Kick-off: take-apart toy robot with workbench and vise

Nursery schools and parents ask for a toy that a child of three and up can strip and rebuild without an adult. We want a robot that is also a small workbench, with a vise that really grips. Everything moves by hand, and there is no power supply. We plan for 100,000 a year.

Targets:
- Factory cost of 6 euros at most, without packaging or tooling.
- Shelf space: 480 mm high, 350 mm wide with the vise fully open, and 250 mm deep with the arms in any position. Mass up to 1.1 kg.
- It stands on a 10° slope.
- The arms swing through at least 270° and the head turns right round. Both stay where the child leaves them.
- It works with our toy tool set. Each hand carries one tool of 50 g, with a handle up to 22 x 12 mm. The driver's blade is 3.5 mm thick and 20 mm wide.
- The vise takes work up to 20 mm thick and grips it with 100 N, turned by a child's fingers. Fingertips give about 0.3 N m.
- A whole hand gives up to 1 N m. Nothing that the child turns may break at that.
- Whatever pulls off comes away with less than 40 N.
- EN 71-1 and ASTM F963 apply. Nothing that a child can take off may fit in the small-parts cylinder, which is 31.7 mm across and 57 mm deep at its deeper side.
- It will be dropped, chewed and wiped with wet cloths. Colour may not chip or wear off.

Processes and suppliers are open. Please report any target that the design can't reach, with the figure that it does reach.

**Design reasoning**

**One tower, because the shelf is narrow**

The loads are small and the hands are rough. A 50 g tool is nothing; a child's whole hand on a screw is the real load case. So I size the threads and the vise at 1 N m, and the joints for the tool.

The first question is where the bench goes. A bench 224 mm wide beside a robot 209 mm wide over its hands needs 433 mm, and I have 350. So the bench becomes the robot's hips. The legs carry it with its top at 160 mm, the torso stands on it, and the head's post ends at 477.5 mm. The vise hangs on the bench's right edge. With the jaw fully open the toy is 316 mm wide. The shoes are about 200 mm deep. An arm swung back reaches some 104 mm behind the shoulder, which makes about 223 mm in all.

**What it is made of**

Wood would need routing, painting and separate threads, and paint chips. Blow moulding would suit the hollow legs and torso, but not the threads and springs that I want in them. At 100,000 a year steel injection moulds pay for themselves, and resin coloured in the mass has no finish to lose. The 6 euros decide the resin: cheap, tough polypropylene for legs, bench, torso, arms and screws. ABS goes only where I need it: the head, which is welded, and the vise's jaw and nut, which need strength and a partner on which a PP screw runs well. Most walls are 2 to 2.4 mm, with 0.6° of draft or more. There are 24 pieces from 16 moulds.

**One thread for the whole toy**

Metal screws are small parts and need real tools. I choose one coarse plastic thread, 16 mm with 4 mm pitch, and use it everywhere. A 2 mm pitch would double the turns of a long screw. The plain screw has a 60 mm shank and is about 70 mm long with its head, so it sticks out of the small-parts cylinder. Four of them hold the toy together: two through the torso's tabs into the bench, and two through the bench into the legs. The driver's slot is 4 mm wide for the 3.5 mm blade.

At 1 N m, with friction of 0.22 at thread and head, a screw pulls with 1000 / (0.64 + 0.22 x 16.9) = 230 N. That is little for so large a thread, so a hole that only holds a screw needs just one turn. A turn of 345° stops short of closing on itself, and two straight pins can form it. Its flank bears about 5 MPa. This saves unscrewing cores in the legs, under the tabs and in four nuts.

Three holes have a full thread: two free ones in the bench, for the child to drive screws into, and the vise nut, whose thread runs under load. They are moulded on loose cores that an operator spins out. That labour is the price.

The torso's two screws stand 177 mm apart. Half a percent of uneven shrinkage over that length is 0.9 mm, so the tabs' holes and the seats below them are slots with 0.9 mm to each side.

**Arms that stay up**

A tool hangs 78 mm from the shoulder: 0.05 kg x 9.81 x 0.078 m = 0.04 N m. The arm itself brings this to less than 0.06 N m. Friction could hold that if a screw kept the arm pressed to the torso for years, but PP creeps, and every swing would work the screw loose.

So the shoulder screw is a fixed axle. Its 19 mm journal clamps the torso's wall to a nut inside, and the arm turns on it with 0.4 mm of play and 0.5 mm of end play. The pose is held by two leaves moulded on the torso, 1.8 mm thick and 10 mm wide, which click in 36 flutes round the arm's hub. Each click lifts a leaf by 0.75 mm. At rest the teeth lie 0.15 mm slack, so nothing stays bent. I estimate that they hold 0.14 N m, and 0.08 N m at the loose end of the tolerances. The leaves stand opposite each other, since one alone would push the hub across its play and lose its grip. The rear one's root therefore shows in the gap behind the arm.

The nut slides up a T-slot in the torso, whose lips take the driver's push, and latches in a window. The elbow is rigid. The fist's grip lies open toward the torso under the thumb, so the mould's core forms it without a slide.

**A head that pulls off**

The neck is a 30 mm spigot in a ring of the torso. It is long, because a raised hand reaches up to 354 mm. With the head right on the ring, the ears would hang down to 314 mm, 40 mm too low to let the hand pass. Lifted by 50 mm they end at 364 mm, and the head's corners clear the hand as well. Below the ring four fingers click in ribs on the neck every 11.25°. A bead with a 30° ramp keeps the head on, and I estimate a pull of 25 N to free it. A square ledge would hold better, but the child couldn't get it off.

The head is two ABS shells with a seam at half depth, because a closed hollow head can't be moulded in one piece, and the ear nuts must be shut inside it. A stepped rim and four pins locate the shells, and an ultrasonic weld closes them. The ears are wing screws. Their nuts have 34 mm flanges, too large for the cylinder even if the head breaks open. The eyes are square pegs that go right through the head and are knocked out from behind. Their round heads are 45 mm across, which the 42.7 mm gauge of F963 for nail shapes won't pass.

**The vise**

A cam lever is quick but grips at one thickness only, and I need everything up to 20 mm. A screw does that: the jaw opens 25 mm in about six turns.

The screw's axis has to pass under the work surface, 13.5 mm down, and the work sits about 26 mm above that axis. At 1 N m the jaw is tilted by 230 N x 26 mm = 6 N m. Two channel-shaped guides, 20.4 mm high, take it. Together their section modulus is about 727 mm³, so they bend at 8 MPa; I expect some 13 MPa in the corners. ABS yields near 42 MPa. The guides' hooks end the travel on the nut's flange. The screw pushes the jaw by a 26 mm flange, and pulls it back by a collar behind six claws.

The nut's thread is 20 mm long. A nut of that length would fit the small-parts cylinder, and the guides leave no room for a wider flange. So a plain sleeve behind the thread makes the nut 60 mm long, more than the cylinder's 57 mm.

The nut bears on the back of the fixed jaw, which is part of the PP bench. Two webs inside carry its pull up to the gripping face. This is a thin margin: I estimate 24 MPa at 1 N m against a yield of about 30, with the work in the middle of the jaws. At their top edge, 35 mm above the axis, it grows to about 24 x 35 / 26 = 32 MPa, so the fixed jaw needs thicker webs before release, whatever the screw's resin.

**Putting it together**

The jaw slides into the bench, its nut latches from below, and the screw winds in until the collar snaps home. Bench goes on legs with two screws. The torso, with its shoulder nuts in, covers these and takes two more. Then come the arms with their axles, and last the finished head. A child works backwards from the head to the legs, and reaches the leg screws once the torso is off. The vise stays together.

**Check against the brief**

The model doesn't yet have the changes that this list calls for before release: it still has the PP vise screw, the unstrengthened fixed jaw and the 23.5 mm screw heads.

- A child of three alone: to be tried with children, first on the four long screws, which take about 12 turns each.
- Volume: moulding suits it, but it isn't shown yet. The hand-loaded cores must keep pace, at 300,000 a year, and their cycle times have to be worked out.
- Cost: not costed. PP for the big pieces, four equal screws, one-turn threads and no paint serve it; three loose cores work against it. Material, machine time and hand work must be added up before release.
- Size: met in width, with 316 mm of 350, and in depth, with about 223 mm of 250. The height is 477.5 mm of 480 as drawn, but if the plastic shrinks half a percent less than the moulds allow for, that takes 2.4 mm of the 2.5 mm left. The first mouldings must be measured, and the head's post shortened if they stand too high.
- Mass: about 940 g by estimate; to be weighed.
- Slope: met against tipping. Whether the shoes' smooth rims slide is to be tested, since 10° takes a friction of 0.18. Even with its mass centre as high as 250 mm, a 10° slope moves the load line by 44 mm, both arms held back with tools add about 0.12 N m / 10 N = 12 mm, and the heels stand 80 mm behind the shoulder axis.
- Arm swing: met, with 301° against 270°, wherever the head looks.
- Head turning right round: met, beside a raised hand too, which stays 364 - 354 = 10 mm below the ears. A long tool in that hand can still touch an ear; which tools do so has to be worked out from the set's lengths.
- Holding a pose with a 50 g tool: to be tested. The loose end of the tolerances leaves the least margin. The head stays put, since its weight doesn't turn it on the upright neck.
- Tools: the driver's blade fits the screws, and the handle fits the grip, which is 15 mm deep and about 26 mm wide. It is loose there and the thumb closes the grip only at the top, so whether each tool stays in is to be tested.
- Vise opening: met with 25 mm for work of 20 mm.
- Vise force: missed at the fingertips, where 0.3 N m gives 70 N at most, before friction in the guides. 100 N takes more than 0.44 N m, which is a whole-hand grip. Before release the vise screw needs a slipperier resin, with a measured friction of about 0.1: that gives 300 / (0.64 + 0.1 x 16.9) = 129 N, and whether the guides leave 100 N of it is to be tested. The fixed jaw must be strengthened to match: at 1 N m the pull is then 1000 / (0.64 + 0.1 x 16.9) = 429 N, and 24 x 429 / 230 = 45 MPa is far beyond its yield. The resin has to wait for that stronger jaw.
- 1 N m on all that turns: missed by the fixed jaw with work at its top edge, until it is strengthened. The rest is to be tested, first on the vise screw's grooved stem, then on the arms at their stops.
- Pull-off force: to be tested. I expect 25 N for the head and 35 N for an eye.
- Small parts: met for all that a child takes off, even the ears, which are 51 mm wide and 37 mm high with their thread, and by the vise nut with its 60 mm. Its latch and the captive screw keep it in, and abuse tests must prove that.
- EN 71-1 and F963 as a whole: missed by the screws, and the rest is to be tested. The screws' 23.5 mm heads would pass the 42.7 mm nail gauge, and a child could choke on them. Before release all six need heads that the gauge stops, and room for them on arms, tabs and bench, settled with the test house first.
- Colour: met, since it goes right through. Wet cloths: met, since water harms neither PP nor ABS. Drops: to be tested, first on the long neck. Chewing: likewise, first on the torso's leaves, which lie bare once the arms are off.

design.py (build123d, millimetres) builds the pieces and their assembly, and ends with product, the parts list, where each made piece names the folder of its shop programs. Its other words: bodies: what moves as one, the first standing still; joins: how the copies of a body hold; joints: a tree, each at 0 in the pose drawn; after: joints that move first; holds_by: the pair that keeps a setting, or hand, or load; stops: copies that meet at the end of a range; couples: gears, screws, belts and cables; followers: pushed along until they touch; order: each copy with the way it comes from, and how far; show: about six seconds of the product at work; limbs: a latch, tab or flap that bends as part of its piece; yearly: how many are made in a year; spec: the ratings, loads, sizes and flows of such a product; tools: tool points with their payload. Part 1 of 2:

FILE: design.py
"""A take-apart toy robot with a workbench and a vise. +X is his front, +Y his left."""

import math
from functools import cache

from build123d import *


# ---------------------------------------------------------------- sizes
WALL, RIB = 2.2, 1.4
DRAFT, BORE_DRAFT = 1, 0.6
FACE_CONE = 2  # draft of round faces that stand square to a mould's parting
LEAD_IN = 0.6
TIGHT = 0.03  # what a tight screw is drawn into its mate
FINGER_SLACK, PAWL_SLACK = 0.1, 0.15  # under a detent's tooth at rest, so that no plastic spring stays bent

# The toy's one thread: 16 x 4, right hand, 30 degree flanks
THREAD_D, PITCH, THREAD_DEPTH, FLANK, GROOVE_FLOOR = 16, 4, 1.5, 30, 1.3
THREAD_PLAY, END_PLAY = 0.7, 0.5  # on the diameter and along the axis
HOLE_D = THREAD_D + THREAD_PLAY
THREAD_MOUTH, MOUTH_CONE = 17.6, 40  # the full threads, in the bench's free holes and the vise nut, are countersunk at both ends
TURN_ARC, TURN_H = 345, 6.8  # holes that only hold a screw have one turn, which draws straight out of the mould
THREAD_FLAT = 7.6  # flats keep the mould's seam off the working thread
CORE_D = 9.8  # screws are cored from the tip

# Screws and nuts
HEAD_D, HEAD_T, HEAD_DOME, SLOT_W, FIN_T = 23.5, 2.4, 8.5, 4, 1.9
SCREW_L = 60
JOURNAL_D, JOURNAL_PLAY, SHOULDER_THREAD_L = 19, 0.4, 20
NUT_D, NUT_T, NUT_PLAY = 21, 3, 0.2  # sleeve and flange
NUT_W = 34  # the flange of ear and shoulder nuts is too large for the 31.7 small-parts cylinder of EN 71-1
EAR_NUT_L, SHOULDER_NUT_L, VISE_NUT_L, VISE_THREAD_L = 12, 16, 60, 20  # the vise nut is longer than the small-parts cylinder
VISE_NUT_W, VISE_NUT_H = 26.4, 21.6
LATCH_W, LATCH_T, LATCH_H, LATCH_CATCH = 8, 2, 2.8, 1  # shoulder and vise nuts latch in a window
SHOULDER_LATCH_AT, VISE_LATCH_AT = 32, 14.6  # from the nut's axis down to its barb's ledge
VISE_BARB_X, VISE_BARB_W, VISE_LATCH_ROOT = 1.5, 3, 4.5  # the barb stands clear of its window's sides, and takes no torque

# Legs, by rows: z, heel x, toe x, side y, radii of the inner corners, the heel, the toe and the bowed side
SOLE = (0, -79.5, 117, 104, 13, 16, 30, 800)
CUFF_FOOT = (31.5, -72, 78, 89.5, 11, 12, 20, 235)
CUFF_TOP = (52, -66.5, 70, 84.5, 10, 12, 18, 210)
LEG_FOOT = (55.5, -63, 66, 81.5, 9, 12, 16, 205)
LEG_TOP = (153, -49, 44, 63, 8, 11, 13, 170)
END_BOW, CLEFT_R = 300, 1.5
SHOE = ((0, 0, 5), (0.04, 10, 5), (0.12, 19, 15), (0.32, 26, 45), (0.64, 30, 70), (1, 31.5, 70))  # share of the way in, z, slope
STRIPE_X, STRIPE_W, STRIPE_H, STRIPE_TOP = -6, 10, 1.6, 138
LEG_SCREW_Y, LEG_BOSS_L, DECK_RIB_H, DECK_EDGE = 36, 16, 6.5, 3.4

# Bench
BENCH_Z, BENCH_H, BENCH_WALL = 160, 31, 2.4
BENCH_X, BENCH_L, BENCH_W = 4, 187, 224
BENCH_R, BENCH_EDGE, BENCH_DRAFT = 6, 3, 2.5
SEAT_D, SEAT_DEPTH, SEAT_EDGE, BOSS_L = 35, 3, 0.8, 12
SEAT_WALL = 1.4  # round the four outer counterbores; it leaves the mould 1 mm of steel toward the skirt and the legs' pocket
TIE_X, TIE_W = 1, 11  # from a free hole's middle
FREE_HOLE_X, TAB_Y = -40, 88.5
BENCH_RIBS_X = (-68, FREE_HOLE_X, 0)
RIM_H, RIM_R, RIM_PLAY = 13, 12, 0.4  # the pocket for the legs

# Vise
VISE_X, VISE_Z, VISE_TRAVEL = 66, 146.5, 24
FIXED_W, FIXED_FACE, FIXED_BACK, STEP_T, FIXED_EDGE = 46, -122.5, -106, 3, 1.2  # at the bench's lower edge
JAW_W, JAW_T, JAW_TOP, JAW_LOW, JAW_R = 44, 22, 35, -11, 2.5  # heights from the screw's axis
JAW_Y, RELIEF_Z, RELIEF_T = -145, 16.5, 8
JAW_WALL = 3.1  # the outer wall carries the flange's push across to the guides
NOTCH_W, NOTCH_DEPTH = 26, 4
JAW_RIBS, FIXED_RIB_AT = (-15.2, -5, 5, 15.2), 9.5
GUIDE_IN, GUIDE_OUT, GUIDE_H, GUIDE_WEB, GUIDE_FLANGE = 13.5, 19.6, 20.4, 3.2, 3.4  # channels, at the gripping face
GUIDE_PLAY, GUIDE_TAIL, GUIDE_WALL_AT = 0.2, 12, 20.6  # play on every side
HOOK_H, HOOK_L, GUIDE_ROOT = 2.7, 2, 1.4
NUT_STOP_AT, NUT_STOP_H, KNEE_L, KNEE_R = 9.4, 17, 17.5, 4.5
VISE_NUT_Y, VISE_SCREW_L = -105.6, 86
CLAWS, CLAW_T, CLAW_GAP, CLAW_END, CLAW_CATCH = 6, 1.6, 1.6, 17.2, 1.2
COLLAR_D, COLLAR_L, COLLAR_PLAY = 16.3, 2, 0.25
FLANGE_D, FLANGE_T = 26, 2.4
STEM_D, STEM_GROOVES, STEM_GROOVE_W, STEM_GROOVE_L = 12.5, (-3.2, 0, 3.2), 1.6, 15.4  # the grooves run up to the hub
HUB_Z, HUB_D, HUB_L = 27, 16.5, 21.5
HUB_SLOT_L, HUB_SLOT_W, HUB_SLOT_AT = 16.5, 3.6, 2.7
BAR_W, BAR_H, BAR_T = 9.5, 8, 2.6
KNOB_AT, KNOB_D, KNOB_H, KNOB_CUP, KNOB_FLOOR, KNOB_EDGE = 35.5, 16, 8, 11, 2, 0.8

# Torso; heights from the bench
BELT_L, BELT_W, BELT_H, BELT_R, BELT_EDGE, BELT_DRAFT = 124.5, 128, 27, 4.5, 2.5, 2.5
CHEST = (58, 1.9, 114, 110, 44)  # half depth at the bench, draft, height, radii of crown and shoulder
SHIRT = (56, 2.5, 109, 100, 47)  # the same between the straps
TORSO_Y, TORSO_DRAFT, TORSO_EDGE = 61.5, 1.3, 3.5
SHIRT_Y, SHIRT_Z, SHIRT_DRAFT, STRAP_EDGE = 28.3, 69, 3, 1
NECKLINE_R, NECKLINE_H = 40.5, 0.8
BUCKLE_Y, BUCKLE_W = 44.5, 24
BUCKLE = ((40, 98), (48.5, 98), (54.5, 82), (55, 70), (40, 70))
CHANNEL_W, CHANNEL_Y, CHANNEL_Z, CHANNEL_DRAFT, SHOULDER_Z = 22, 52.5, 80, 2.5, 90
ARM_SEAT_Y, ARM_SEAT_D, JOURNAL_SEAT_Y, SHOULDER_NUT_Y, NUT_LIP = 59, 24, 51.2, 49, 3.5
PAWL_IN, PAWL_T, PAWL_W, PAWL_END = 13.1, 1.8, 10, 77  # two pawls click in each arm's hub and hold about 0.14 N m
TAB_R, TAB_T, TAB_RIM, TAB_ROOT_R, TAB_SEAT_D, TAB_FLOOR = 19, 3, 1, 10, 26, 0.5
GUSSET_H, GUSSET_T = 13, 1.8
SPIGOT_D, SPIGOT_PLAY, TAB_FLOAT = 30, 0.6, 0.9  # under each tab; seats and holes are slots, since PP shrinks unevenly
NECK_D, NECK_PLAY, SOCKET_L, SOCKET_TOP = 30, 0.5, 26, 115.5
FINGER_W, FINGER_T, FINGER_TEETH = 10, 1.8, 3  # four fingers click in the neck's flutes and hold 0.1 to 0.2 N m

# Head, about its centre
HEAD_Z, HEAD_A, HEAD_FLAT, HEAD_HALF, HEAD_R, HEAD_EDGE = 390, 64, 31.5, 38.5, 8, 4.5  # high enough for a raised hand to pass
POST_D, POST_H = 18.5, 23.5
BEAD_H, BEAD_L, BEAD_RAMP = 1, 5.5, 30  # the head pulls off with about 25 N
NECK_CLICK, NECK_RIBS, NECK_RIB_L, NECK_RIB_H = 360 / 32, 10, 9, 0.65  # on each shell; nearer the seam they would not draw
LIP_T, LIP_H, LIP_PLAY = 1, 2, 0.1
RIDGE_W, RIDGE_H, RIDGE_AT = 0.8, 0.45, 0.55  # the energy director, drawn as moulded; it melts into the front shell
PIN_D, PIN_L, PIN_Y, PIN_Z = 6, 5, 27, 50
PIN_SHEAR, PIN_SHEAR_L = 0.3, 1.5  # each pin's foot is larger than its socket, and welds in it
EAR_NUT_Y, EAR_RIB_T = 61.2, 1.2
NOSE_D, NOSE_H, NOSE_Z = 20, 9, -17
MOUTH_HALF, MOUTH_Z, MOUTH_SAG, MOUTH_W, MOUTH_DEPTH = 26, -34, 11, 7, 0.8
EYE_Y, EYE_Z, EYE_W, EYE_R, EYE_PROUD, EYE_WALL, EYE_MOUTH_R = 30.3, 8, 26, 1.5, 1.5, 1.7, 2
EYEBALL_D = 45  # it can't pass the 42.7 gauge of ASTM F963 for nail shapes
PUPIL_D, PUPIL_H, SLEEVE_T, EYE_PLAY = 17, 3, 1.5, 0.15
EYE_CATCH, EYE_BARB_W, EYE_BARB_L, EYE_RAMP = 0.4, 8, 5, 30  # a peg knocks out with about 35 N
EAR_T, EAR_BASE, EAR_RIM, EAR_WEB, EAR_FLANGE_D = 12, 1.5, 1.3, 2, 20
EAR_LOBES = ((-16.5, 9, 19.5), (0, 8.6, 15), (16.5, 9, 19.5))  # centre, radius, height
EAR_L = 17.5

# Arms, about the shoulder: X along the forearm, Z up across it, depths along Y from the sleeve's inner rim
ARM_Y, ARM_PARTING, ARM_WALL = 66, 4, 2
SLEEVE_R, SLEEVE_HEM, SLEEVE_W, SLEEVE_DEPTH, SLEEVE_EDGE, SLEEVE_LEAN = 19, -20.5, 58, 33.5, 2.5, 11
POCKET_D, POCKET_DEPTH, POCKET_EDGE = 26.5, 9.5, 1
ARM_HUB_D, ARM_PLAY = 23.6, 0.5  # the hub runs on the journal, with end play between the torso and the screw's head
FLUTES, FLUTE_R, FLUTE_DEPTH, FLUTE_LAND, FLUTE_START = 36, 12.1, 0.9, 0.2, 7  # round the hub; they hold a tool in spite of its play
FOREARM_DEPTH, FOREARM_EDGE, ELBOW_R = 26.5, 2, 22
UPPER_ARM = (-24.5, 20)  # its back and front along the hem
ELBOW_X, FOREARM_Z = -44.5, (-66, -36)
CUFF_X, CUFF_Z, CUFF_DEPTH, CUFF_EDGE = (29.5, 40.5), (-71, -31.5), (0, 35.5), 3.9
HAND_X, HAND_Z, HAND_DEPTH, HAND_EDGE = (40, 78), (-68.5, -32), (2, 38.5), 2.8
HAND_WALL, HAND_BACK = 1.7, 2.6  # round the screw's pocket, and under the knuckles
WRIST_X, WRIST_Z, WRIST_DEPTH = (33, 47), (-67, -33.5), 33.5
GRIP_X, GRIP_DEPTH, GRIP_DRAFT, GRIP_R, GRIP_EDGE = (46, 74.3), 28.5, 2.5, 2.5, 1.4
THUMB_H, THUMB_T, THUMB_DEPTH, THUMB_SLOPE, THUMB_ROOT_R = 3.8, 2.8, 13.5, 65, 1.5
FINGERS, FINGER_TIP, KNUCKLE_W, KNUCKLE_DEPTH, KNUCKLE_L, KNUCKLE_SLOPE = 4, 6, 4.4, 1.4, 9.5, 30  # past the knuckles

NECK_TURN, RIGHT_ARM, LEFT_ARM = 11, 27, 17
RIGHT_EAR, LEFT_EAR, HANDLE_TURN = 20, 14, 125
SHOULDER_SLOT, RIGHT_TAB_SLOT, LEFT_TAB_SLOT = 15, 82, 157

# Sizes that follow
LOW = (Align.CENTER, Align.CENTER, Align.MIN)
HIGH = (Align.CENTER, Align.CENTER, Align.MAX)
SIDES = (1, -1)
RIGHT = Location(Plane.XZ)  # a screw's frame on the robot's right: +Z outward, +Y up
ABOUT_FACE = Rot(0, 0, 180)  # carries it over to the left
DECK_Z = LEG_TOP[0] - BENCH_Z
BENCH_TURN_Z = -SEAT_DEPTH - BOSS_L / 2
LEG_TURN_Z = LEG_TOP[0] - LEG_BOSS_L / 2
DECK_X = (LEG_TOP[1] + LEG_TOP[2]) / 2  # the legs' screws and their pocket share this middle, so the bench fits either way round
SHOULDER_HEAD_Y = ARM_Y + SLEEVE_DEPTH - POCKET_DEPTH + ARM_PLAY
JOURNAL_L = SHOULDER_HEAD_Y - JOURNAL_SEAT_Y
EYE_L = 2 * HEAD_HALF + EYE_PROUD
EAR_RIB_AT = (NUT_D + EAR_RIB_T) / 2 + NUT_PLAY  # the ribs keep the nut in line with its hole while the ear is out
HOOK_Y = VISE_NUT_Y + NUT_T + VISE_TRAVEL - JAW_Y  # on the jaw; at full opening the hooks meet the nut's flange
GUIDE_L = HOOK_Y + GUIDE_TAIL
WAIST_R = NECK_D / 2 - BEAD_H
FINGER_R = WAIST_R + NECK_RIB_H + FINGER_SLACK
FINGER_ROOT = SHIRT[2] - WALL
TAB_ROOT_T = TAB_T + TAB_RIM + 0.1
SLEEVE = Rot(0, SLEEVE_LEAN, 0)


def tan(degrees):
    return math.tan(math.radians(degrees))


def blend(a, b, share):
    return tuple(u + (v - u) * share for u, v in zip(a, b))


def end_edges(part, axis, which=-1):
    """The outline of the last (or first) face along an axis."""
    return part.faces().sort_by(axis)[which].outer_wire().edges()


def turned(*profile):
    """A solid about Z through points (r, z), closed along the axis."""
    with BuildPart() as solid:
        with BuildSketch(Plane.YZ):
            Polygon((0, profile[0][1]), *profile, (0, profile[-1][1]), align=None)
        revolve(axis=Axis.Z)
    return solid.part


def tapered(d, z0, z1, draft=DRAFT):
    """A round boss or pin, d across at z0, that narrows toward z1."""
    return turned((d / 2, z0), (d / 2 - abs(z1 - z0) * tan(draft), z1))


# ---------------------------------------------------------------- threads, screws and nuts
def groove_width(r):
    return GROOVE_FLOOR + 2 * (r - THREAD_D / 2 + THREAD_DEPTH) * tan(FLANK)


def helix_turn(inner, outer, thinner, degrees):
    """The thread's groove between two radii, made thinner; its middle passes +X at z = 0."""
    with BuildPart() as turn:
        with BuildLine():
            Helix(PITCH, PITCH * degrees / 360, inner)
        with BuildSketch(Plane.XZ):
            a, b = (groove_width(inner) - thinner) / 2, (groove_width(outer) - thinner) / 2
            Polygon((inner, -a), (outer, -b), (outer, b), (inner, a), align=None)
        sweep(is_frenet=True)
    return Location((0, 0, -PITCH * degrees / 720), (0, 0, -degrees / 2)) * turn.part


def seated(height):
    """The angle at which a screw draws tight, its head this high above the middle of the inside thread."""
    return (height - END_PLAY / 2 + TIGHT) * 360 / PITCH % 360


def threaded_shank(start, end, phase=0.0):
    """Thread from start to end under the head, with a chamfered tip and two flats; phase turns the helix."""
    r, root = THREAD_D / 2, THREAD_D / 2 - THREAD_DEPTH
    groove, shift = helix_turn(root, r + 0.3, 0, 360), -PITCH * (phase % 360) / 360
    with BuildPart() as shank:
        add(turned((r, -start), (r, 2 - end), (root - 0.3, -end)))
        with Locations(*[(0, 0, shift - k * PITCH) for k in range(int(start // PITCH) - 1, int(end // PITCH) + 2)]):
            add(groove, mode=Mode.SUBTRACT)
        Box(2 * THREAD_D, 2 * THREAD_FLAT, 3 * end, mode=Mode.INTERSECT)
    return shank.part


def screw_core(end):
    return tapered(CORE_D, -end - 1, -0.2, BORE_DRAFT)


def countersink(z, way):
    """The cone at one end of a threaded hole whose face lies at z and looks along way."""
    mouth, tip, slope = THREAD_MOUTH / 2, HOLE_D / 2 - THREAD_DEPTH - 0.5, tan(MOUTH_CONE)
    return turned((mouth, z + way), (mouth, z), (tip, z - way * (mouth - tip) * slope))


def thread_hole(length, ends=SIDES):
    """A hole that is threaded right through and countersunk at its ends, with z = 0 in its middle."""
    r, turns = HOLE_D / 2, int(length / PITCH) // 2 + 1
    ridge = helix_turn(r - THREAD_DEPTH, r + 0.35, END_PLAY, 360)
    with BuildPart() as hole:
        Cylinder(r, length + 1, rotation=(0, 0, 45))
        with Locations(*[(0, 0, k * PITCH) for k in range(-turns, turns + 1)]):
            add(ridge, mode=Mode.SUBTRACT)
        add([countersink(s * length / 2, s) for s in ends])
    return hole.part


def above_turn(length):
    """The part of a one-turn hole that lies above the middle of the turn's crest"""
    inner, outer, arc = HOLE_D / 4, HOLE_D / 2 + 0.9, TURN_ARC + 4
    with BuildPart() as ramp:
        with BuildLine():
            Helix(PITCH, PITCH * arc / 360, inner)
        with BuildSketch(Plane.XZ):
            with Locations((inner, 0)):
                Rectangle(outer - inner, TURN_H, align=(Align.MIN, Align.MIN))
        sweep(is_frenet=True)
    with BuildPart() as room:
        add(Location((0, 0, -PITCH * arc / 720), (0, 0, -arc / 2)) * ramp.part)
        add(tapered(2 * outer + 0.4, TURN_H / 2, length, 0))
    return room.part


def one_turn_hole(length):
    """A bore that guides a screw, with one turn of thread in its middle (z = 0), from which it widens both ways. The turn stops short of
    closing, so two straight pins form it. A child's 1 N m pulls with 230 N: 5 MPa on its flank, 2 MPa of shear at its root"""
    r, end, above = HOLE_D / 2, length / 2, above_turn(length)
    wide = r + (end + TURN_H / 2) * tan(BORE_DRAFT)
    with BuildPart() as upper:
        add(turned((wide + LEAD_IN + 0.2, end + 0.5), (wide, end + 0.3 - LEAD_IN), (r, -TURN_H / 2)))
        add(above, mode=Mode.INTERSECT)
    with BuildPart() as hole:
        add(turned((r, TURN_H / 2 + 0.5), (wide, -end - 0.5)))
        add(above, mode=Mode.SUBTRACT)
        add(upper.part)
        add(helix_turn(r - THREAD_DEPTH, r + 0.35, END_PLAY, TURN_ARC), mode=Mode.SUBTRACT)
    return hole.part


def lead_in(d, z):
    """The chamfer at the mouth of a hole that goes down from z."""
    return turned((d / 2 + LEAD_IN + 0.5, z + 0.5), (d / 2 - 0.5, z - LEAD_IN - 0.5))


def flange(d, thick, hole):
    """A disc that bears at z = 0 round a hole; its faces are slightly coned, so that it draws sideways."""
    r, slope = d / 2, tan(FACE_CONE)
    with BuildPart() as disc:
        with BuildSketch(Plane.YZ) as section:
            Polygon((0, -hole / 2 * slope), (r, (r - hole / 2) * slope), (r, thick), (0, thick + r * slope), align=None)
            fillet(section.vertices().group_by(Axis.X)[-1], 0.5)
        revolve(axis=Axis.Z)
    return disc.part


def screw_head(hole):
    """A disc under a dome that is cored out to two fins, with the driver's slot between them, and a cross rib."""
    r = HEAD_D / 2
    ball = ((r - 0.5) ** 2 + HEAD_DOME**2) / (2 * HEAD_DOME)
    with BuildPart() as fins:
        with BuildSketch(Plane.XY.offset(HEAD_T / 2)):
            for s in SIDES:
                root, tip = FIN_T / 2, FIN_T / 2 - r * tan(DRAFT)
                with Locations((0, s * (SLOT_W + FIN_T) / 2)):
                    Polygon((-r, tip), (-r, -tip), (0, -root), (r, -tip), (r, tip), (0, root), align=None)
                    with Locations((0, s * r / 2)):
                        Rectangle(RIB, r)
        extrude(amount=HEAD_T + HEAD_DOME)
        with Locations((0, 0, HEAD_T + HEAD_DOME - ball - 0.4)):
            Sphere(ball, mode=Mode.INTERSECT)
    with BuildPart() as head:
        add(flange(HEAD_D, HEAD_T, hole))
        add(fins.part)
    return head.part


def run_out(z):
    """The cone by which a thread's groove runs out under a head or collar at z."""
    return turned((THREAD_D / 2 + 0.15, z + 0.5), (THREAD_D / 2 + 0.15, z - 0.6), (THREAD_D / 2 - THREAD_DEPTH - 0.3, z - 1.6))


def make_screw():
    with BuildPart() as screw:
        add(threaded_shank(0.3, SCREW_L))
        add(run_out(0))
        add(screw_head(HOLE_D))
        add(screw_core(SCREW_L), mode=Mode.SUBTRACT)
    return screw.part


def make_shoulder_screw():
    """The arm's axle. Its journal's end clamps the torso's wall to the nut; its head stays clear of the arm, so swinging can't undo it."""
    end, r = JOURNAL_L + SHOULDER_THREAD_L, JOURNAL_D / 2
    root = THREAD_D / 2 - THREAD_DEPTH
    rings = [(radius, z - 1.5 - k * PITCH) for k in range(int(JOURNAL_L // PITCH))
             for radius, z in ((r, 0), (root, -0.4), (root, -1.6), (r, -2))]  # grooves core it out between its lands
    phase = seated(SHOULDER_HEAD_Y - SHOULDER_NUT_Y + SHOULDER_NUT_L / 2) - SHOULDER_SLOT
    with BuildPart() as screw:
        add(threaded_shank(JOURNAL_L + 0.3, end, phase))
        add(run_out(-JOURNAL_L))
        add(turned((r, 1), *rings, (r, 0.2 - JOURNAL_L), (r - 0.2, -JOURNAL_L)))
        add(screw_head(JOURNAL_D + JOURNAL_PLAY + 2 * LEAD_IN))
        add(screw_core(end), mode=Mode.SUBTRACT)
    return screw.part


def flanged_nut(length, plate, hole):
    """A sleeve from z = 0 down, under its flange and latch, with its kind of threaded hole."""
    with BuildPart() as nut:
        add(plate)
        add(tapered(NUT_D, -1, -length, BORE_DRAFT))
        with Locations((0, 0, -length / 2)):
            add(hole(length), mode=Mode.SUBTRACT)
    return nut.part


def nut_flange(width, height):
    with BuildPart() as plate:
        with BuildSketch(Plane.XY.offset(0.5)):
            RectangleRounded(width, height, 1)
        extrude(amount=-NUT_T - 0.5, taper=DRAFT)
    return plate.part


def nut_face(lean):
    """The plane of a nut's face, which leans like the drafted wall that it bears on."""
    return Plane.XY.rotated((lean, 0, 0))


def barb(at, reach, width=LATCH_W - 1):
    """A latch's barb, at below the nut's axis: a square ledge underneath, and a ramp on top for the way in."""
    with BuildPart() as tooth:
        with BuildSketch(Plane.XY.offset(-1)):
            with Locations((0, LATCH_H / 2 - at)):
                Rectangle(width, LATCH_H)
        extrude(amount=reach + 1, taper=BORE_DRAFT)
        chamfer(end_edges(tooth, Axis.Z).sort_by(Axis.Y)[-1], LATCH_CATCH + 0.5)
    return tooth.part


def make_ear_nut():
    """Notched ribs in the head hold its flange against turning"""
    with BuildPart() as plate:
        add(nut_flange(NUT_W, NUT_W))
        split(bisect_by=nut_face(0), keep=Keep.BOTTOM)
    with BuildPart() as nut:
        add(flanged_nut(EAR_NUT_L, plate.part, one_turn_hole))
    return nut.part


def make_shoulder_nut():
    """Its flange slides up a T-slot in the torso, which takes the driver's push, until the toe of its tongue latches"""
    wall = TORSO_Y - WALL - (SHOULDER_Z - SHOULDER_LATCH_AT) * tan(TORSO_DRAFT)
    with BuildPart() as plate:
        add(nut_flange(NUT_W, NUT_W))
        with BuildSketch(Plane.XY.offset(0.5)):
            Rectangle(LATCH_W, SHOULDER_LATCH_AT + 0.5, align=(Align.CENTER, Align.MAX))
        extrude(amount=-LATCH_T - 0.3, taper=DRAFT)
        split(bisect_by=nut_face(-BORE_DRAFT), keep=Keep.BOTTOM)
        add(barb(SHOULDER_LATCH_AT, wall - SHOULDER_NUT_Y + LATCH_CATCH))
    with BuildPart() as nut:
        add(flanged_nut(SHOULDER_NUT_L, plate.part, one_turn_hole))
    return nut.part


def vise_nut_hole(length):
    """Threaded next to the flange, and plain and drafted behind, so that its core is free after the thread's few turns"""
    r, tip, end = HOLE_D / 2 + 0.1, HOLE_D / 2 - THREAD_DEPTH - 0.5, length / 2 - VISE_THREAD_L
    with BuildPart() as hole:
        with Locations((0, 0, (length - VISE_THREAD_L) / 2)):
            add(thread_hole(VISE_THREAD_L, (1,)))
        add(turned((tip, end + (r - tip) * tan(MOUTH_CONE)), (r, end), (r + (end + length / 2 + 0.5) * tan(BORE_DRAFT), -length / 2 - 0.5)))
    return hole.part


def make_vise_nut():
    """Its flange bears on the back of the fixed jaw, keys it under the work surface and stops the jaw's hooks.
    The arm under it latches in the bench"""
    side, low, tip = -VISE_NUT_W / 2 + 0.3, -VISE_LATCH_AT - 0.3, VISE_BARB_X + VISE_BARB_W / 2 + 0.5
    with BuildPart() as plate:
        add(nut_flange(VISE_NUT_W, VISE_NUT_H))
        with BuildSketch(Plane.XY.offset(0.5)):
            Polygon((side, 0), (side, low), (tip, low), (tip, low + LATCH_H + 0.4),
                    (side + VISE_LATCH_ROOT, low + LATCH_H + 0.4), (side + VISE_LATCH_ROOT, 0), align=None)
        extrude(amount=-LATCH_T - 0.5, taper=DRAFT)
        split(bisect_by=nut_face(-BORE_DRAFT), keep=Keep.BOTTOM)
        with Locations((VISE_BARB_X, 0)):
            add(barb(VISE_LATCH_AT, LATCH_CATCH + VISE_LATCH_AT * tan(BORE_DRAFT), VISE_BARB_W))
    with BuildPart() as nut:
        add(flanged_nut(VISE_NUT_L, plate.part, vise_nut_hole))
    return nut.part


def ear_nut_ribs():
    """In an ear nut's frame: two ribs from the head's seam (y = 0) to its face, with the sleeve between them, notched for the flange."""
    slope, end, back = tan(BORE_DRAFT), NUT_W / 2 + NUT_PLAY, -NUT_T - NUT_PLAY
    with BuildPart() as ribs:
        with BuildSketch(Plane.XZ.offset(-HEAD_HALF)):
            with Locations(*[(s * EAR_RIB_AT, NUT_T) for s in SIDES]):
                Rectangle(EAR_RIB_T + 2 * HEAD_HALF * slope, EAR_NUT_L - 1, align=(Align.CENTER, Align.MAX))
        extrude(amount=HEAD_HALF, taper=BORE_DRAFT)
        with BuildSketch(Plane.YZ):
            near, far = ((NUT_W / 2 - y) * slope for y in (-1, end))
            Polygon((end, far), (-1, near), (-1, back - 1), (LEAD_IN + 1, back - near), (end, back - far), align=None)
        extrude(amount=NUT_W, both=True, mode=Mode.SUBTRACT)
    return ribs.part


# ---------------------------------------------------------------- legs
def legs_plan(row, inset=0.0, drop=0.0):
    """Both legs in plan: corner arcs and bowed sides, all tangent, with a cleft between the heels and the toes."""
    z, heel, toe, side, r_in, r_heel, r_toe, r_side = row
    corners = [(Vector(toe - r_in, r_in), r_in), (Vector(toe - r_toe, side - r_toe), r_toe),
               (Vector(heel + r_heel, side - r_heel), r_heel), (Vector(heel + r_in, r_in), r_in)]
    reach = math.sqrt((r_in + CLEFT_R) ** 2 - r_in**2)
    arcs = [(Vector(toe - r_in + reach, 0), -CLEFT_R), corners[0]]
    for (a, ra), (b, rb), bow in zip(corners, corners[1:], (END_BOW, r_side, END_BOW)):
        span, way = (b - a).length, (b - a).normalized()
        along = ((bow - ra) ** 2 - (bow - rb) ** 2 + span**2) / (2 * span)
        arcs += [(a + way * along + Vector(-way.Y, way.X) * math.sqrt((bow - ra) ** 2 - along**2), bow), (b, rb)]
    arcs.append((Vector(heel + r_in - reach, 0), -CLEFT_R))
    arcs += [(Vector(c.X, -c.Y), r) for c, r in arcs[-2:0:-1]]
    joints = [a + (b - a) * ((ra - inset) / (ra - rb)) for (a, ra), (b, rb) in zip(arcs, arcs[1:] + arcs[:1])]
    with BuildSketch(Plane.XY.offset(z - drop)) as plan:
        with BuildLine():
            for k, (centre, radius) in enumerate(arcs):
                start, end = joints[k - 1], joints[k]
                ThreePointArc(start, centre + ((start + end) / 2 - centre).normalized() * abs(radius - inset), end)
        make_face()
    return plan.sketch.face()


def shoe_row(share, z):
    bow = 1 / ((1 - share) / SOLE[-1] + share / CUFF_FOOT[-1])
    return (z, *blend(SOLE, CUFF_FOOT, share)[1:-1], bow)


def trousers_box(z):
    """The box round the trousers' plan at a height."""
    return legs_plan(blend(LEG_FOOT, LEG_TOP, (z - LEG_FOOT[0]) / (LEG_TOP[0] - LEG_FOOT[0]))).bounding_box()


@cache
def legs_body(inset=0.0):
    """Shoes, cuffs and trousers as one solid, or the room that lies inset inside it."""
    shoe = [legs_plan(shoe_row(share, z), inset * math.cos(math.radians(slope)), inset * math.sin(math.radians(slope)))
            for share, z, slope in SHOE]
    cuff = legs_plan(CUFF_TOP, inset, inset / 2)
    hem = legs_plan((LEG_FOOT[0] - 1, *blend(CUFF_TOP, LEG_FOOT, 0.45)[1:]), inset, inset / 2)
    leg = legs_plan(LEG_FOOT, inset, inset / 2)
    with BuildPart() as body:
        loft(shoe)
        loft([shoe[-1], cuff])
        loft([cuff, hem, leg])
        loft([leg, legs_plan(LEG_TOP, inset, inset)])
        fillet(end_edges(body, Axis.Z), DECK_EDGE - inset)
    return body.part


def leg_threads():
    """Where the threads lie in the legs' deck."""
    return [Location((DECK_X, s * LEG_SCREW_Y, LEG_TURN_Z), (0, 0, -seated(BENCH_Z - SEAT_DEPTH - LEG_TURN_Z))) for s in SIDES]


def stripes(inset=0.0):
    """The trousers' side stripes, or the grooves inset behind them."""
    with BuildPart() as pair:
        for side in SIDES:
            for z in (CUFF_TOP[0] - 2 - inset, STRIPE_TOP - inset):
                with BuildSketch(Plane.XY.offset(z)):
                    with Locations((STRIPE_X, side * (trousers_box(z).max.Y - 0.4 - inset))):
                        Ellipse((STRIPE_W - inset) / 2, STRIPE_H + 0.2)
            loft()
    return pair.part


def make_legs():
    top = LEG_TOP[0]
    with BuildPart() as legs:
        add([legs_body(), stripes()])
        add([legs_body(WALL), stripes(WALL)], mode=Mode.SUBTRACT)
        with BuildSketch(Plane.XY.offset(top - 1)):  # ribs and threaded bosses under the deck
            with Locations((DECK_X, 0)):
                Rectangle(RIB, 2 * LEG_TOP[3] - 8)
            with Locations(*[(DECK_X, s * LEG_SCREW_Y) for s in SIDES]):
                Rectangle(LEG_TOP[2] - LEG_TOP[1] - 12, RIB)
        extrude(amount=1 - WALL - DECK_RIB_H, taper=BORE_DRAFT)
        with Locations(*[(DECK_X, s * LEG_SCREW_Y) for s in SIDES]):
            add(tapered(NUT_D + 0.5, top - 1, top - LEG_BOSS_L))
        add([place * one_turn_hole(LEG_BOSS_L) for place in leg_threads()], mode=Mode.SUBTRACT)
    return legs.part


# ---------------------------------------------------------------- bench and vise
def notch_sketch(face_y, way, inset=0.0):
    """The shallow round notch in a jaw whose gripping face lies at face_y and looks along way."""
    radius = NOTCH_W**2 / (8 * NOTCH_DEPTH) + NOTCH_DEPTH / 2
    with BuildSketch() as notch:
        with Locations((0, face_y + way * (radius - NOTCH_DEPTH))):
            Circle(radius + inset)
    return notch.sketch


@cache
def bench_slab(inset=0.0):
    """The bench, or the room inset inside it. The work surface is z = 0."""
    with BuildPart() as slab:
        with BuildSketch(Plane.XY.offset(-BENCH_H)):
            with Locations((BENCH_X, 0)):
                RectangleRounded(BENCH_L - 2 * inset, BENCH_W - 2 * inset, BENCH_R - inset)
        extrude(amount=BENCH_H - inset, taper=BENCH_DRAFT)
        fillet(end_edges(slab, Axis.Z), max(BENCH_EDGE - inset, 1.2))
    return slab.part


@cache
def fixed_jaw(inset=0.0):
    """The fixed jaw with its step and notch, or the room inset inside it."""
    floor, step = Plane.XY.offset(-BENCH_H), VISE_Z - BENCH_Z + BENCH_H
    corner, edge = (1.6, 0.5) if inset else (JAW_R, FIXED_EDGE)
    with BuildPart() as ledge:
        with BuildSketch(floor):
            with Locations((VISE_X, FIXED_FACE + STEP_T)):
                RectangleRounded(FIXED_W - 2 * inset, 4 * STEP_T - 2 * inset, corner)
        extrude(amount=step - inset, taper=DRAFT)
        fillet(end_edges(ledge, Axis.Z), edge)
    with BuildPart() as jaw:
        with BuildSketch(floor):
            with Locations((VISE_X, (FIXED_FACE + FIXED_BACK) / 2)):
                RectangleRounded(FIXED_W - 2 * inset, FIXED_BACK - FIXED_FACE - 2 * inset, corner)
        extrude(amount=step + JAW_TOP - inset, taper=DRAFT)
        with BuildSketch(floor.offset(step + JAW_TOP + 1)):
            with Locations((VISE_X, 0)):
                add(notch_sketch(FIXED_FACE + (step + JAW_TOP) * tan(DRAFT), -1, inset))
        extrude(amount=RELIEF_Z - JAW_TOP - 1 - inset, taper=DRAFT, mode=Mode.SUBTRACT)
        fillet(end_edges(jaw, Axis.Z), edge)
        add(ledge.part)
    return jaw.part


def fixed_jaw_webs():
    """Two webs carry the nut's pull from the fixed jaw's back wall up to its gripping face"""
    high = JAW_TOP + VISE_Z - BENCH_Z + BENCH_H - 1
    with BuildPart() as webs:
        with BuildSketch(Plane.XY.offset(VISE_Z + JAW_TOP - BENCH_Z)):
            with Locations(*[(VISE_X + s * FIXED_RIB_AT, FIXED_FACE) for s in SIDES]):
                Rectangle(1.1 + 2 * high * tan(BORE_DRAFT), FIXED_W)
        extrude(amount=-high, taper=BORE_DRAFT)
        add(fixed_jaw(BENCH_WALL / 2), mode=Mode.INTERSECT)
    return webs.part


def free_threads():
    """Where the two free threads lie in the bench."""
    return [Location((FREE_HOLE_X, s * TAB_Y, BENCH_TURN_Z)) for s in SIDES]


def tab_threads():
    """Where the bench's thread lies under each of the torso's tabs"""
    turn = seated(TAB_FLOOR - BENCH_TURN_Z)
    return [Location((0, s * TAB_Y, BENCH_TURN_Z), (0, 0, slot - turn)) for s, slot in zip(SIDES, (LEFT_TAB_SLOT, RIGHT_TAB_SLOT))]


def seat(d, slot, top, bottom):
    """A drafted counterbore or pad, d across at its top; with slot it is that much longer to each side along Y."""
    with BuildPart() as solid:
        with BuildSketch(Plane.XY.offset(top)):
            SlotCenterToCenter(2 * slot, d, rotation=90) if slot else Circle(d / 2)
        extrude(amount=bottom - top, taper=3)
    return solid.part


def bench_seats():
    """The counterbores: x, y, diameter and slot."""
    tab = SPIGOT_D + SPIGOT_PLAY
    return [row for s in SIDES for row in ((FREE_HOLE_X, s * TAB_Y, SEAT_D, 0), (0, s * TAB_Y, tab, TAB_FLOAT), (DECK_X, s * LEG_SCREW_Y, tab, 0))]


def vise_openings():
    """The ways through the fixed jaw for the screw, the guides with their hooks, and the nut's latch. Their sizes hold at the back,
    and draft widens them to the front"""
    start, end = FIXED_BACK + 1, FIXED_FACE - STEP_T - 1
    inner, outer = GUIDE_IN - HOOK_H - GUIDE_PLAY, GUIDE_OUT + GUIDE_PLAY - (FIXED_BACK - FIXED_FACE) * tan(BORE_DRAFT)
    with BuildPart() as openings:
        with BuildSketch(Plane.XZ.offset(-start)):
            with Locations(*[(s * (inner + outer) / 2, 0) for s in SIDES]):
                Rectangle(outer - inner, GUIDE_H + 2 * GUIDE_PLAY)
            Rectangle(LATCH_W, VISE_LATCH_AT, align=(Align.CENTER, Align.MAX))
        extrude(amount=start - end, taper=-BORE_DRAFT)
        add(RIGHT * tapered(HOLE_D + GUIDE_PLAY, -start, -end, -BORE_DRAFT))
    return Pos(VISE_X, 0, VISE_Z - BENCH_Z) * openings.part


def make_bench():
    under = Plane.XY.offset(-BENCH_WALL / 2)
    legs = trousers_box(BENCH_Z - RIM_H)
    pocket = (2 * (legs.max.X - DECK_X + RIM_PLAY), 2 * (legs.max.Y + RIM_PLAY))
    nut_end, tail = VISE_NUT_Y + VISE_NUT_L + NUT_PLAY, JAW_Y + GUIDE_L + 1.5
    runner = VISE_Z + GUIDE_H / 2 - (GUIDE_L - VISE_TRAVEL - JAW_T - 2) * tan(BORE_DRAFT) + GUIDE_PLAY - BENCH_Z
    with BuildPart() as webs:  # all that hangs under the work surface
        with BuildSketch(under):
            with Locations(*[(x, 0) for x in (*BENCH_RIBS_X, VISE_X + GUIDE_WALL_AT)]):
                Rectangle(RIB, BENCH_W)
        extrude(amount=DECK_Z + BENCH_WALL / 2, taper=DRAFT)
        with BuildSketch(under):
            with Locations(*[(BENCH_X, s * LEG_SCREW_Y) for s in SIDES]):
                Rectangle(BENCH_L, RIB)
        extrude(amount=DECK_Z + BENCH_WALL / 2, taper=DRAFT)
        with BuildSketch(under):  # a tie joins each free hole's counterbore fully to the legs' pocket
            with Locations(*[(FREE_HOLE_X + TIE_X, s * (pocket[1] / 2 + RIB)) for s in SIDES]):
                Rectangle(TIE_W, 2 * RIB)
        extrude(amount=-SEAT_DEPTH - BENCH_WALL / 2, taper=DRAFT)
        with BuildSketch(under):  # a runner over each guide's tail
            with Locations(*[(VISE_X + s * (GUIDE_IN + GUIDE_OUT) / 2, tail) for s in SIDES]):
                Rectangle(GUIDE_WEB, VISE_TRAVEL + 3.5, align=(Align.CENTER, Align.MAX))
        extrude(amount=runner + BENCH_WALL / 2, taper=BORE_DRAFT)
        with BuildSketch(under):  # a wall beside each guide
            with Locations(*[(VISE_X + s * GUIDE_WALL_AT, tail) for s in SIDES]):
                Rectangle(RIB + 0.3, tail - FIXED_BACK + 1, align=(Align.CENTER, Align.MAX))
        extrude(amount=0.5 + BENCH_WALL / 2 - RIM_H, taper=BORE_DRAFT)
        with BuildSketch(under):  # two stops behind the vise nut, which run on to the cross rib
            with Locations(*[(VISE_X + s * NUT_STOP_AT, nut_end) for s in SIDES]):
                Rectangle(RIB + 0.3, RIB - LEG_SCREW_Y - nut_end, align=(Align.CENTER, Align.MIN))
        extrude(amount=-NUT_STOP_H, taper=BORE_DRAFT)
        add(bench_slab(BENCH_WALL / 2), mode=Mode.INTERSECT)
    with BuildPart() as bench:
        add([bench_slab(), fixed_jaw()])
        add(bench_slab(BENCH_WALL), mode=Mode.SUBTRACT)
        with BuildSketch(under):  # the pocket for the legs
            with Locations((DECK_X, 0)):
                RectangleRounded(pocket[0] + 2 * RIB, pocket[1] + 2 * RIB, RIM_R + RIB)
        extrude(amount=BENCH_WALL / 2 - RIM_H, taper=BORE_DRAFT)
        with BuildSketch(Plane.XY.offset(-RIM_H)):
            with Locations((DECK_X, 0)):
                RectangleRounded(*pocket, RIM_R)
        extrude(amount=RIM_H - BENCH_WALL, taper=BORE_DRAFT, mode=Mode.SUBTRACT)
        add(webs.part)
        with BuildSketch(under):  # the fixed jaw's back wall
            with Locations((VISE_X, VISE_NUT_Y + (BENCH_Z - VISE_Z - BENCH_WALL / 2) * tan(BORE_DRAFT))):
                RectangleRounded(FIXED_W - 1, 5, 1, align=(Align.CENTER, Align.MAX))
        extrude(amount=BENCH_WALL / 2 - BENCH_H, taper=BORE_DRAFT)
        add(fixed_jaw(BENCH_WALL), mode=Mode.SUBTRACT)
        add(fixed_jaw_webs())
        add(vise_openings(), mode=Mode.SUBTRACT)
        for x, y, d, slot in bench_seats():
            low, wall = (DECK_Z, BENCH_WALL) if abs(y) == LEG_SCREW_Y else (-SEAT_DEPTH - BOSS_L, SEAT_WALL)
            with Locations((x, y)):
                add(seat(d + 2 * wall, slot, -1, -SEAT_DEPTH - BENCH_WALL))
                add(tapered(NUT_D + 0.5, -SEAT_DEPTH, low))
                add(seat(d + 0.1, slot, 1, -SEAT_DEPTH), mode=Mode.SUBTRACT)
        mouths = bench.edges().filter_by(GeomType.CIRCLE).filter_by_position(Axis.Z, -0.1, 0.1)
        fillet([e for e in mouths if abs(e.radius - SEAT_D / 2) < 0.1], SEAT_EDGE)
        with Locations(*[(DECK_X, s * LEG_SCREW_Y) for s in SIDES]):
            add(tapered(HOLE_D + 0.4, 0, DECK_Z - 1), mode=Mode.SUBTRACT)
        add([place * thread_hole(BOSS_L) for place in free_threads()], mode=Mode.SUBTRACT)
        add([place * one_turn_hole(BOSS_L) for place in tab_threads()], mode=Mode.SUBTRACT)
    return bench.part


@cache
def jaw_body(inset=0.0):
    """The moving jaw about its screw's axis, from its outer face (y = 0) to its gripping face, or the room in it."""
    with BuildPart() as body:
        with BuildSketch(Plane.XZ.offset(-JAW_T)):
            with Locations((0, (JAW_TOP + JAW_LOW) / 2)):
                RectangleRounded(JAW_W - 2 * inset, JAW_TOP - JAW_LOW - 2 * inset, max(JAW_R + 0.6 - inset, 1.2))
        extrude(amount=JAW_T - JAW_WALL * inset / BENCH_WALL, taper=DRAFT)
        fillet(end_edges(body, Axis.Y, 0), max(JAW_R - inset, 0.6))
    return body.part


def between_guides(depth):
    """What a slide draws out from below: the room between the guides, from the jaw's wall to the hooks"""
    with BuildPart() as room:
        with BuildSketch(Plane.XY.offset(GUIDE_H / 2 + 0.5)):  # the wall thickens toward each guide
            half = ((GUIDE_IN - GUIDE_ROOT, JAW_WALL), (GUIDE_IN, JAW_WALL + GUIDE_ROOT), (GUIDE_IN, HOOK_Y))
            Polygon(*half, *[(-x, y) for x, y in reversed(half)], align=None)
        extrude(amount=-depth, taper=-BORE_DRAFT)
    return room.part


def jaw_guide():
    """A channel that takes the jaw's tilt , with a knee up to that face
    and a hook that ends the travel"""
    slope, start, top = tan(BORE_DRAFT), BENCH_WALL - 0.6, GUIDE_H / 2
    hook, web = GUIDE_IN - HOOK_H, GUIDE_IN + GUIDE_WEB
    first, last = (JAW_T - start) * slope, (JAW_T - GUIDE_L) * slope
    with BuildPart() as knee:
        with BuildSketch(Plane.YZ) as side:
            Polygon((start, top - 1), (JAW_T + 1, top - 1), (JAW_T + 1, top - slope), (KNEE_L, top + (JAW_T - KNEE_L) * slope),
                    (KNEE_L, RELIEF_Z + 1), (start, RELIEF_Z + 1), align=None)
            fillet(side.vertices().sort_by_distance((KNEE_L, top, 0))[0], KNEE_R)
        extrude(amount=JAW_W)
        with BuildSketch(Plane.XZ):
            with Locations((GUIDE_IN - 0.4, 0)):
                Rectangle(GUIDE_WEB + 1, 2 * JAW_TOP, align=(Align.MIN, Align.CENTER))
        extrude(amount=-JAW_T - 1, taper=BORE_DRAFT, mode=Mode.INTERSECT)
    with BuildPart() as guide:
        with BuildSketch(Plane.XY.offset(-top)):
            Polygon((GUIDE_OUT + first, start), (GUIDE_OUT + last, GUIDE_L), (GUIDE_IN + 0.5, GUIDE_L), (GUIDE_IN, HOOK_Y + HOOK_L + HOOK_H),
                    (hook, HOOK_Y + HOOK_L), (hook, start), align=None)
        extrude(amount=GUIDE_H + 1)
        with BuildSketch(Plane.YZ):
            Polygon((start, -top), (GUIDE_L - 1.5, -top), (GUIDE_L, 1 - top), (GUIDE_L, top + last - 1), (GUIDE_L - 1.5, top + last + 1.5 * slope),
                    (start, top + first), align=None)
        extrude(amount=JAW_W, mode=Mode.INTERSECT)
        with BuildSketch(Plane.XZ.offset(-GUIDE_L)):
            with Locations((web + last, 0)):
                RectangleRounded(JAW_W, GUIDE_H - 2 * GUIDE_FLANGE - 2 * last, 1.5, align=(Align.MIN, Align.CENTER))
        extrude(amount=GUIDE_L, taper=BORE_DRAFT, mode=Mode.SUBTRACT)
        add(knee.part)
    return guide.part


def claw_bore():
    """The jaw's eye, which narrows to the claws' tips, as (radius, y)."""
    tip = COLLAR_D / 2 - CLAW_CATCH
    return (HOLE_D / 2 + 0.05, -1), (HOLE_D / 2, JAW_WALL), (tip, CLAW_END)


def claw_gaps():
    """The slits between the claws, which widen toward their tips."""
    with BuildPart() as gaps:
        with BuildSketch(Plane.XY.offset(JAW_WALL)):
            with PolarLocations(HOLE_D / 2, CLAWS):
                Rectangle(4 * CLAW_T - 0.5, CLAW_GAP)
        extrude(amount=CLAW_END, taper=-BORE_DRAFT)
    return Rot(-90, 0, 0) * gaps.part

def make_jaw():
    _, root, tip = claw_bore()
    with BuildPart() as claws:  # they spring over the screw's collar, and its pull then presses them end on
        add(Rot(-90, 0, 0) * turned((root[0] + CLAW_T + 0.1, 1), (tip[0] + CLAW_T, tip[1])))
        add(claw_gaps(), mode=Mode.SUBTRACT)
    guide = jaw_guide()
    with BuildPart() as ribs:  # they make the gripping face
        root = Plane.XZ.offset(-BENCH_WALL / 2)
        with BuildSketch(root):
            with Locations((0, RELIEF_Z + RIB / 2 + 0.3)):
                Rectangle(JAW_W - BENCH_WALL, RIB + 0.2)
        extrude(amount=BENCH_WALL / 2 - JAW_T, taper=BORE_DRAFT)
        with BuildSketch(root):
            with Locations(*[(x, (RELIEF_Z + JAW_TOP) / 2 - 0.3) for x in JAW_RIBS]):
                Rectangle(RIB + 0.2, JAW_TOP - RELIEF_Z - 2)
        extrude(amount=BENCH_WALL / 2 - JAW_T, taper=BORE_DRAFT)
    with BuildPart() as jaw:
        add(jaw_body())
        add(jaw_body(BENCH_WALL), mode=Mode.SUBTRACT)
        add(ribs.part)
        with BuildSketch(Plane.XZ.offset(-JAW_T - 1)):  # the relief under the gripping face
            with Locations((0, RELIEF_Z - JAW_TOP)):
                Rectangle(2 * JAW_W, 2 * JAW_TOP)
        extrude(amount=RELIEF_T + 1, taper=DRAFT, mode=Mode.SUBTRACT)
        extrude(notch_sketch(JAW_T, 1), amount=2 * JAW_TOP, mode=Mode.SUBTRACT)
        add([guide, guide.mirror(Plane.YZ)])
        add(between_guides(JAW_TOP), mode=Mode.SUBTRACT)
        add(claws.part)
        add(Rot(-90, 0, 0) * turned(*claw_bore()), mode=Mode.SUBTRACT)
    return jaw.part


def vise_handle():
    """Ribbed stem and hub, cross-shaped bar and cupped knobs: all cored from the two mould halves."""
    r, end = HUB_D / 2, HUB_L / 2
    with BuildPart() as bar:
        for wide, high in ((BAR_W, BAR_T), (BAR_T, BAR_H)):
            with BuildSketch(Plane.YZ):
                with Locations((0, HUB_Z)):
                    Rectangle(2 * KNOB_AT - high / 2, wide)
            extrude(amount=high / 2, taper=FACE_CONE, both=True)
    with BuildPart() as knob:
        with BuildSketch() as barrel:
            rim = KNOB_D / 2 - 0.7
            Polygon((-KNOB_H, 0), (KNOB_H, 0), (KNOB_H, rim), (0, KNOB_D / 2), (-KNOB_H, rim), align=None)
            fillet([v for v in barrel.vertices() if abs(v.Y - rim) < 0.01], KNOB_EDGE)
        revolve(axis=Axis.X)
    with BuildPart() as handle:
        add(turned((STEM_D / 2, 1), (STEM_D / 2, HUB_Z - 2)))
        with BuildSketch(Plane.YZ):
            cone = end - r * tan(FACE_CONE)
            Polygon((-end, HUB_Z), (end, HUB_Z), (cone, HUB_Z + r), (-cone, HUB_Z + r), align=None)
        revolve(axis=Axis((0, 0, HUB_Z), (0, 1, 0)))
        add(bar.part)
        with Locations(*[(0, s * KNOB_AT, HUB_Z) for s in SIDES]):
            add(knob.part)
        for side in SIDES:
            mouth = Plane.YZ.offset(side * (r + 0.5))
            with BuildSketch(mouth):
                with Locations(*[(0, HUB_Z + s * HUB_SLOT_AT) for s in SIDES]):
                    RectangleRounded(HUB_SLOT_L, HUB_SLOT_W, 1)
                with Locations(*[(y, FLANGE_T + 0.8) for y in STEM_GROOVES]):
                    Rectangle(STEM_GROOVE_W, STEM_GROOVE_L, align=(Align.CENTER, Align.MIN))
            extrude(amount=side * (BAR_T / 2 - r - 0.5), taper=DRAFT, mode=Mode.SUBTRACT)
            with BuildSketch(mouth):
                with Locations(*[(s * KNOB_AT, HUB_Z) for s in SIDES]):
                    Circle(KNOB_CUP / 2)
            extrude(amount=side * (KNOB_FLOOR - r - 0.5), taper=3, mode=Mode.SUBTRACT)
        circles = handle.edges().filter_by(GeomType.CIRCLE)
        fillet([e for e in circles if abs(e.radius - KNOB_CUP / 2) < 0.5 and abs(e.center().Y) > KNOB_AT / 2], KNOB_EDGE)
    return handle.part


def make_vise_screw():
    """Its flange pushes the jaw shut, and its collar draws it open by the claws."""
    r, collar = COLLAR_D / 2, CLAW_END + COLLAR_PLAY
    neck = r - CLAW_CATCH - COLLAR_PLAY
    phase = seated(VISE_NUT_Y - JAW_Y + VISE_THREAD_L / 2) - HANDLE_TURN
    with BuildPart() as screw:
        add(threaded_shank(collar + COLLAR_L - 0.3, VISE_SCREW_L, phase))
        add(turned((r, 1), (r, -JAW_WALL), (neck, -JAW_WALL - BENCH_WALL), (neck, 0.05 - collar), (r, -collar), (r, -collar - COLLAR_L),
                   (r - THREAD_DEPTH - 0.5, -collar - COLLAR_L - 1)))
        add(flange(FLANGE_D, FLANGE_T, HOLE_D))
        add(vise_handle())
        add(screw_core(VISE_SCREW_L), mode=Mode.SUBTRACT)
    return screw.part


# ---------------------------------------------------------------- torso
def torso_profile(sizes, inset):
    """The torso seen from the side: drafted walls, round shoulders and a crown."""
    half, draft, height, crown, shoulder = sizes
    with BuildSketch(Plane.XZ) as profile:
        with Locations((0, height - crown)):
            Circle(crown - inset)
        Trapezoid(2 * (half - inset), 2 * height, 90 - draft, align=(Align.CENTER, Align.MIN), mode=Mode.INTERSECT)
        fillet([v for v in profile.vertices() if v.Y > 2 * BELT_H and abs(v.X) > 1], shoulder - inset)
    return profile.sketch


def channels(inset):
    """The channel over each shoulder."""
    top = CHEST[2] + 1
    with BuildPart() as pair:
        with BuildSketch(Plane.XY.offset(top)):
            floor = CHANNEL_Y - (top - SHOULDER_Z) * tan(CHANNEL_DRAFT)
            with Locations(*[(0, s * (floor + CHANNEL_W / 2)) for s in SIDES]):
                RectangleRounded(CHANNEL_W + 2 * inset, CHANNEL_W + 2 * inset, 2 + inset)
        extrude(amount=CHANNEL_Z - inset - top, taper=CHANNEL_DRAFT)
    return pair.part


@cache
def torso_body(inset=0.0):
    """Dungarees with belt, straps, shirt and shoulder channels, or the room inset inside them."""
    height = CHEST[2]
    with BuildPart() as belt:
        with BuildSketch():
            RectangleRounded(BELT_L - 2 * inset, BELT_W - 2 * inset, BELT_R - inset)
        extrude(amount=BELT_H - inset, taper=BELT_DRAFT)
        fillet(end_edges(belt, Axis.Z), max(BELT_EDGE - inset, 0.5))
    with BuildPart() as recess:
        with BuildSketch(Plane.YZ):
            with Locations((0, SHIRT_Z - inset)):
                narrow = SHIRT_Y + inset
                wide = narrow + height * tan(SHIRT_DRAFT)
                Polygon((-narrow, 0), (narrow, 0), (wide, height), (-wide, height), align=None)
        extrude(amount=BELT_L, both=True)
        extrude(torso_profile(SHIRT, inset), amount=TORSO_Y, both=True, mode=Mode.SUBTRACT)
    with BuildPart() as body:
        extrude(torso_profile(CHEST, inset), amount=BELT_W, both=True)
        with BuildSketch(Plane.YZ):
            Trapezoid(2 * (TORSO_Y - inset), 2 * height, 90 - TORSO_DRAFT, align=(Align.CENTER, Align.MIN))
        extrude(amount=BELT_L, both=True, mode=Mode.INTERSECT)
        flanks = body.faces().sort_by(Axis.Y)
        fillet([e for e in flanks[0].edges() + flanks[-1].edges() if e.center().Z > 1], TORSO_EDGE - inset)
        add(belt.part)
        for hollow in (recess.part, channels(inset)):
            add(hollow, mode=Mode.SUBTRACT)
            if not inset:
                fillet(body.edges(Select.NEW), STRAP_EDGE)
    return body.part


def buckles(inset=0.0):
    """A buckle on the front of each strap, or the rooms inset behind them."""
    with BuildPart() as pair:
        with BuildSketch(Plane.XZ):
            with Locations((-inset, -inset)):
                Polygon(*BUCKLE, align=None)
        extrude(amount=BELT_W, both=True)
        with BuildSketch(Plane.XY.offset(SHIRT_Z - WALL)):
            with Locations(*[(0, s * BUCKLE_Y) for s in SIDES]):
                Rectangle(BELT_L, BUCKLE_W - 2 * inset)
        extrude(amount=CHEST[2] - SHIRT_Z, taper=DRAFT, mode=Mode.INTERSECT)
    return pair.part


def torso_tabs():
    """Two round-ended tabs with round roots and a raised rim, which gussets carry up to the belt."""
    with BuildPart() as gusset:
        with BuildSketch(Plane.YZ):
            with BuildLine():
                toe, top = (BELT_W / 2 + GUSSET_H, TAB_T + TAB_RIM - 0.2), (BELT_W / 2 - 1, TAB_T + GUSSET_H)
                Polyline(top, (top[0], 1), (toe[0], 1), toe)
                RadiusArc(toe, top, 1.4 * GUSSET_H)
            make_face()
        extrude(amount=GUSSET_T, both=True)
        with BuildSketch():
            Rectangle(GUSSET_T, 2 * TAB_Y)
        extrude(amount=BELT_H, taper=DRAFT, mode=Mode.INTERSECT)
    with BuildPart() as tabs:
        with BuildSketch() as plan:
            SlotCenterToCenter(2 * TAB_Y, 2 * TAB_R, rotation=90)
            Rectangle(BELT_L - 4 * BELT_R, BELT_W - 0.6)
            fillet([v for v in plan.vertices() if abs(v.X) < 2 * TAB_R and abs(v.Y) < TAB_Y - 1], TAB_ROOT_R)
        extrude(amount=TAB_T + TAB_RIM, taper=3)
        fillet([e for e in end_edges(tabs, Axis.Z) if abs(e.center().X) < 2 * TAB_R or abs(e.center().Y) > BELT_W / 2 - 1], TAB_RIM)
        with BuildSketch(Plane.XY.offset(TAB_T + TAB_RIM)):
            SlotCenterToCenter(2 * TAB_Y, 2 * (TAB_R - WALL), rotation=90)
        extrude(amount=-TAB_RIM, taper=30, mode=Mode.SUBTRACT)
        with BuildSketch(Plane.YZ):  # the floor rises to the rim's height under the pawls, where the slide stands on it
            half = ((TAB_Y, TAB_T - 0.1), (PAWL_END + 1, TAB_ROOT_T), (BELT_W / 2 - 1, TAB_ROOT_T + (PAWL_END + 2 - BELT_W / 2) * tan(BORE_DRAFT)))
            Polygon(*half, *[(-y, z) for y, z in reversed(half)], align=None)
        extrude(amount=TAB_R - WALL + 0.3, both=True)
        with Locations(*[Location((s * (TAB_R - WALL / 2 - 0.2), 0, 0), (0, 0, turn)) for s in SIDES for turn in (0, 180)]):
            add(gusset.part)
    return tabs.part


def shoulder_openings():
    """In the right shoulder screw's frame, z from the robot's middle: the arm's flat seat, the journal's counterbore,
    the hole for the thread, and the window for the nut's latch"""
    r = (JOURNAL_D + JOURNAL_PLAY) / 2
    with BuildPart() as openings:
        add(turned((ARM_SEAT_D / 2 + 0.1, TORSO_Y), (ARM_SEAT_D / 2, ARM_SEAT_Y), (r + 0.1, ARM_SEAT_Y), (r - 0.03, JOURNAL_SEAT_Y),
                   (HOLE_D / 2 + 0.05, JOURNAL_SEAT_Y), (HOLE_D / 2, SHOULDER_NUT_Y - 0.5)))
        with BuildSketch(Plane.XY.offset(TORSO_Y - 2 * WALL)):
            with Locations((0, -SHOULDER_LATCH_AT)):
                Rectangle(LATCH_W, LATCH_H + 0.7, align=(Align.CENTER, Align.MIN))
        extrude(amount=2 * WALL, taper=-BORE_DRAFT)
    return openings.part


def pawls():
    """In the same frame: two leaves that stand out of the torso, each with a tooth that lies slack in a flute of the arm's hub.
    They press opposite ways, so that the screw feels nothing of them"""
    root = ARM_SEAT_Y - 0.5
    length, drafted = PAWL_END - root, (ARM_Y + FLUTE_START - root) * tan(BORE_DRAFT)
    run, high = FLUTE_R * math.pi / FLUTES - FLUTE_LAND / 2, PAWL_IN - FLUTE_R + 0.2
    crest, foot = FLUTE_R + PAWL_SLACK - drafted, FLUTE_LAND / 2 + high * run / FLUTE_DEPTH
    with BuildPart() as pawl:
        with BuildSketch(Plane.XY.offset(root)):
            with Locations((PAWL_IN - drafted, 0)):
                RectangleRounded(PAWL_T + 2 * drafted, PAWL_W, 0.7, align=(Align.MIN, Align.CENTER))
        extrude(amount=length, taper=BORE_DRAFT)
        chamfer(end_edges(pawl, Axis.Z), 0.4)
    with BuildPart() as tooth:
        with BuildSketch(Plane.XY.offset(root)):
            Polygon((crest, -FLUTE_LAND / 2), (crest + high, -foot), (crest + high, foot), (crest, FLUTE_LAND / 2), align=None)
        extrude(amount=length - 0.4, dir=(tan(BORE_DRAFT), 0, 1))
        add(turned((PAWL_IN + 0.3, PAWL_END), (FLUTE_R - 0.5, PAWL_END - 2)), mode=Mode.SUBTRACT)
        add(pawl.part)
    return [tooth.part, ABOUT_FACE * tooth.part]
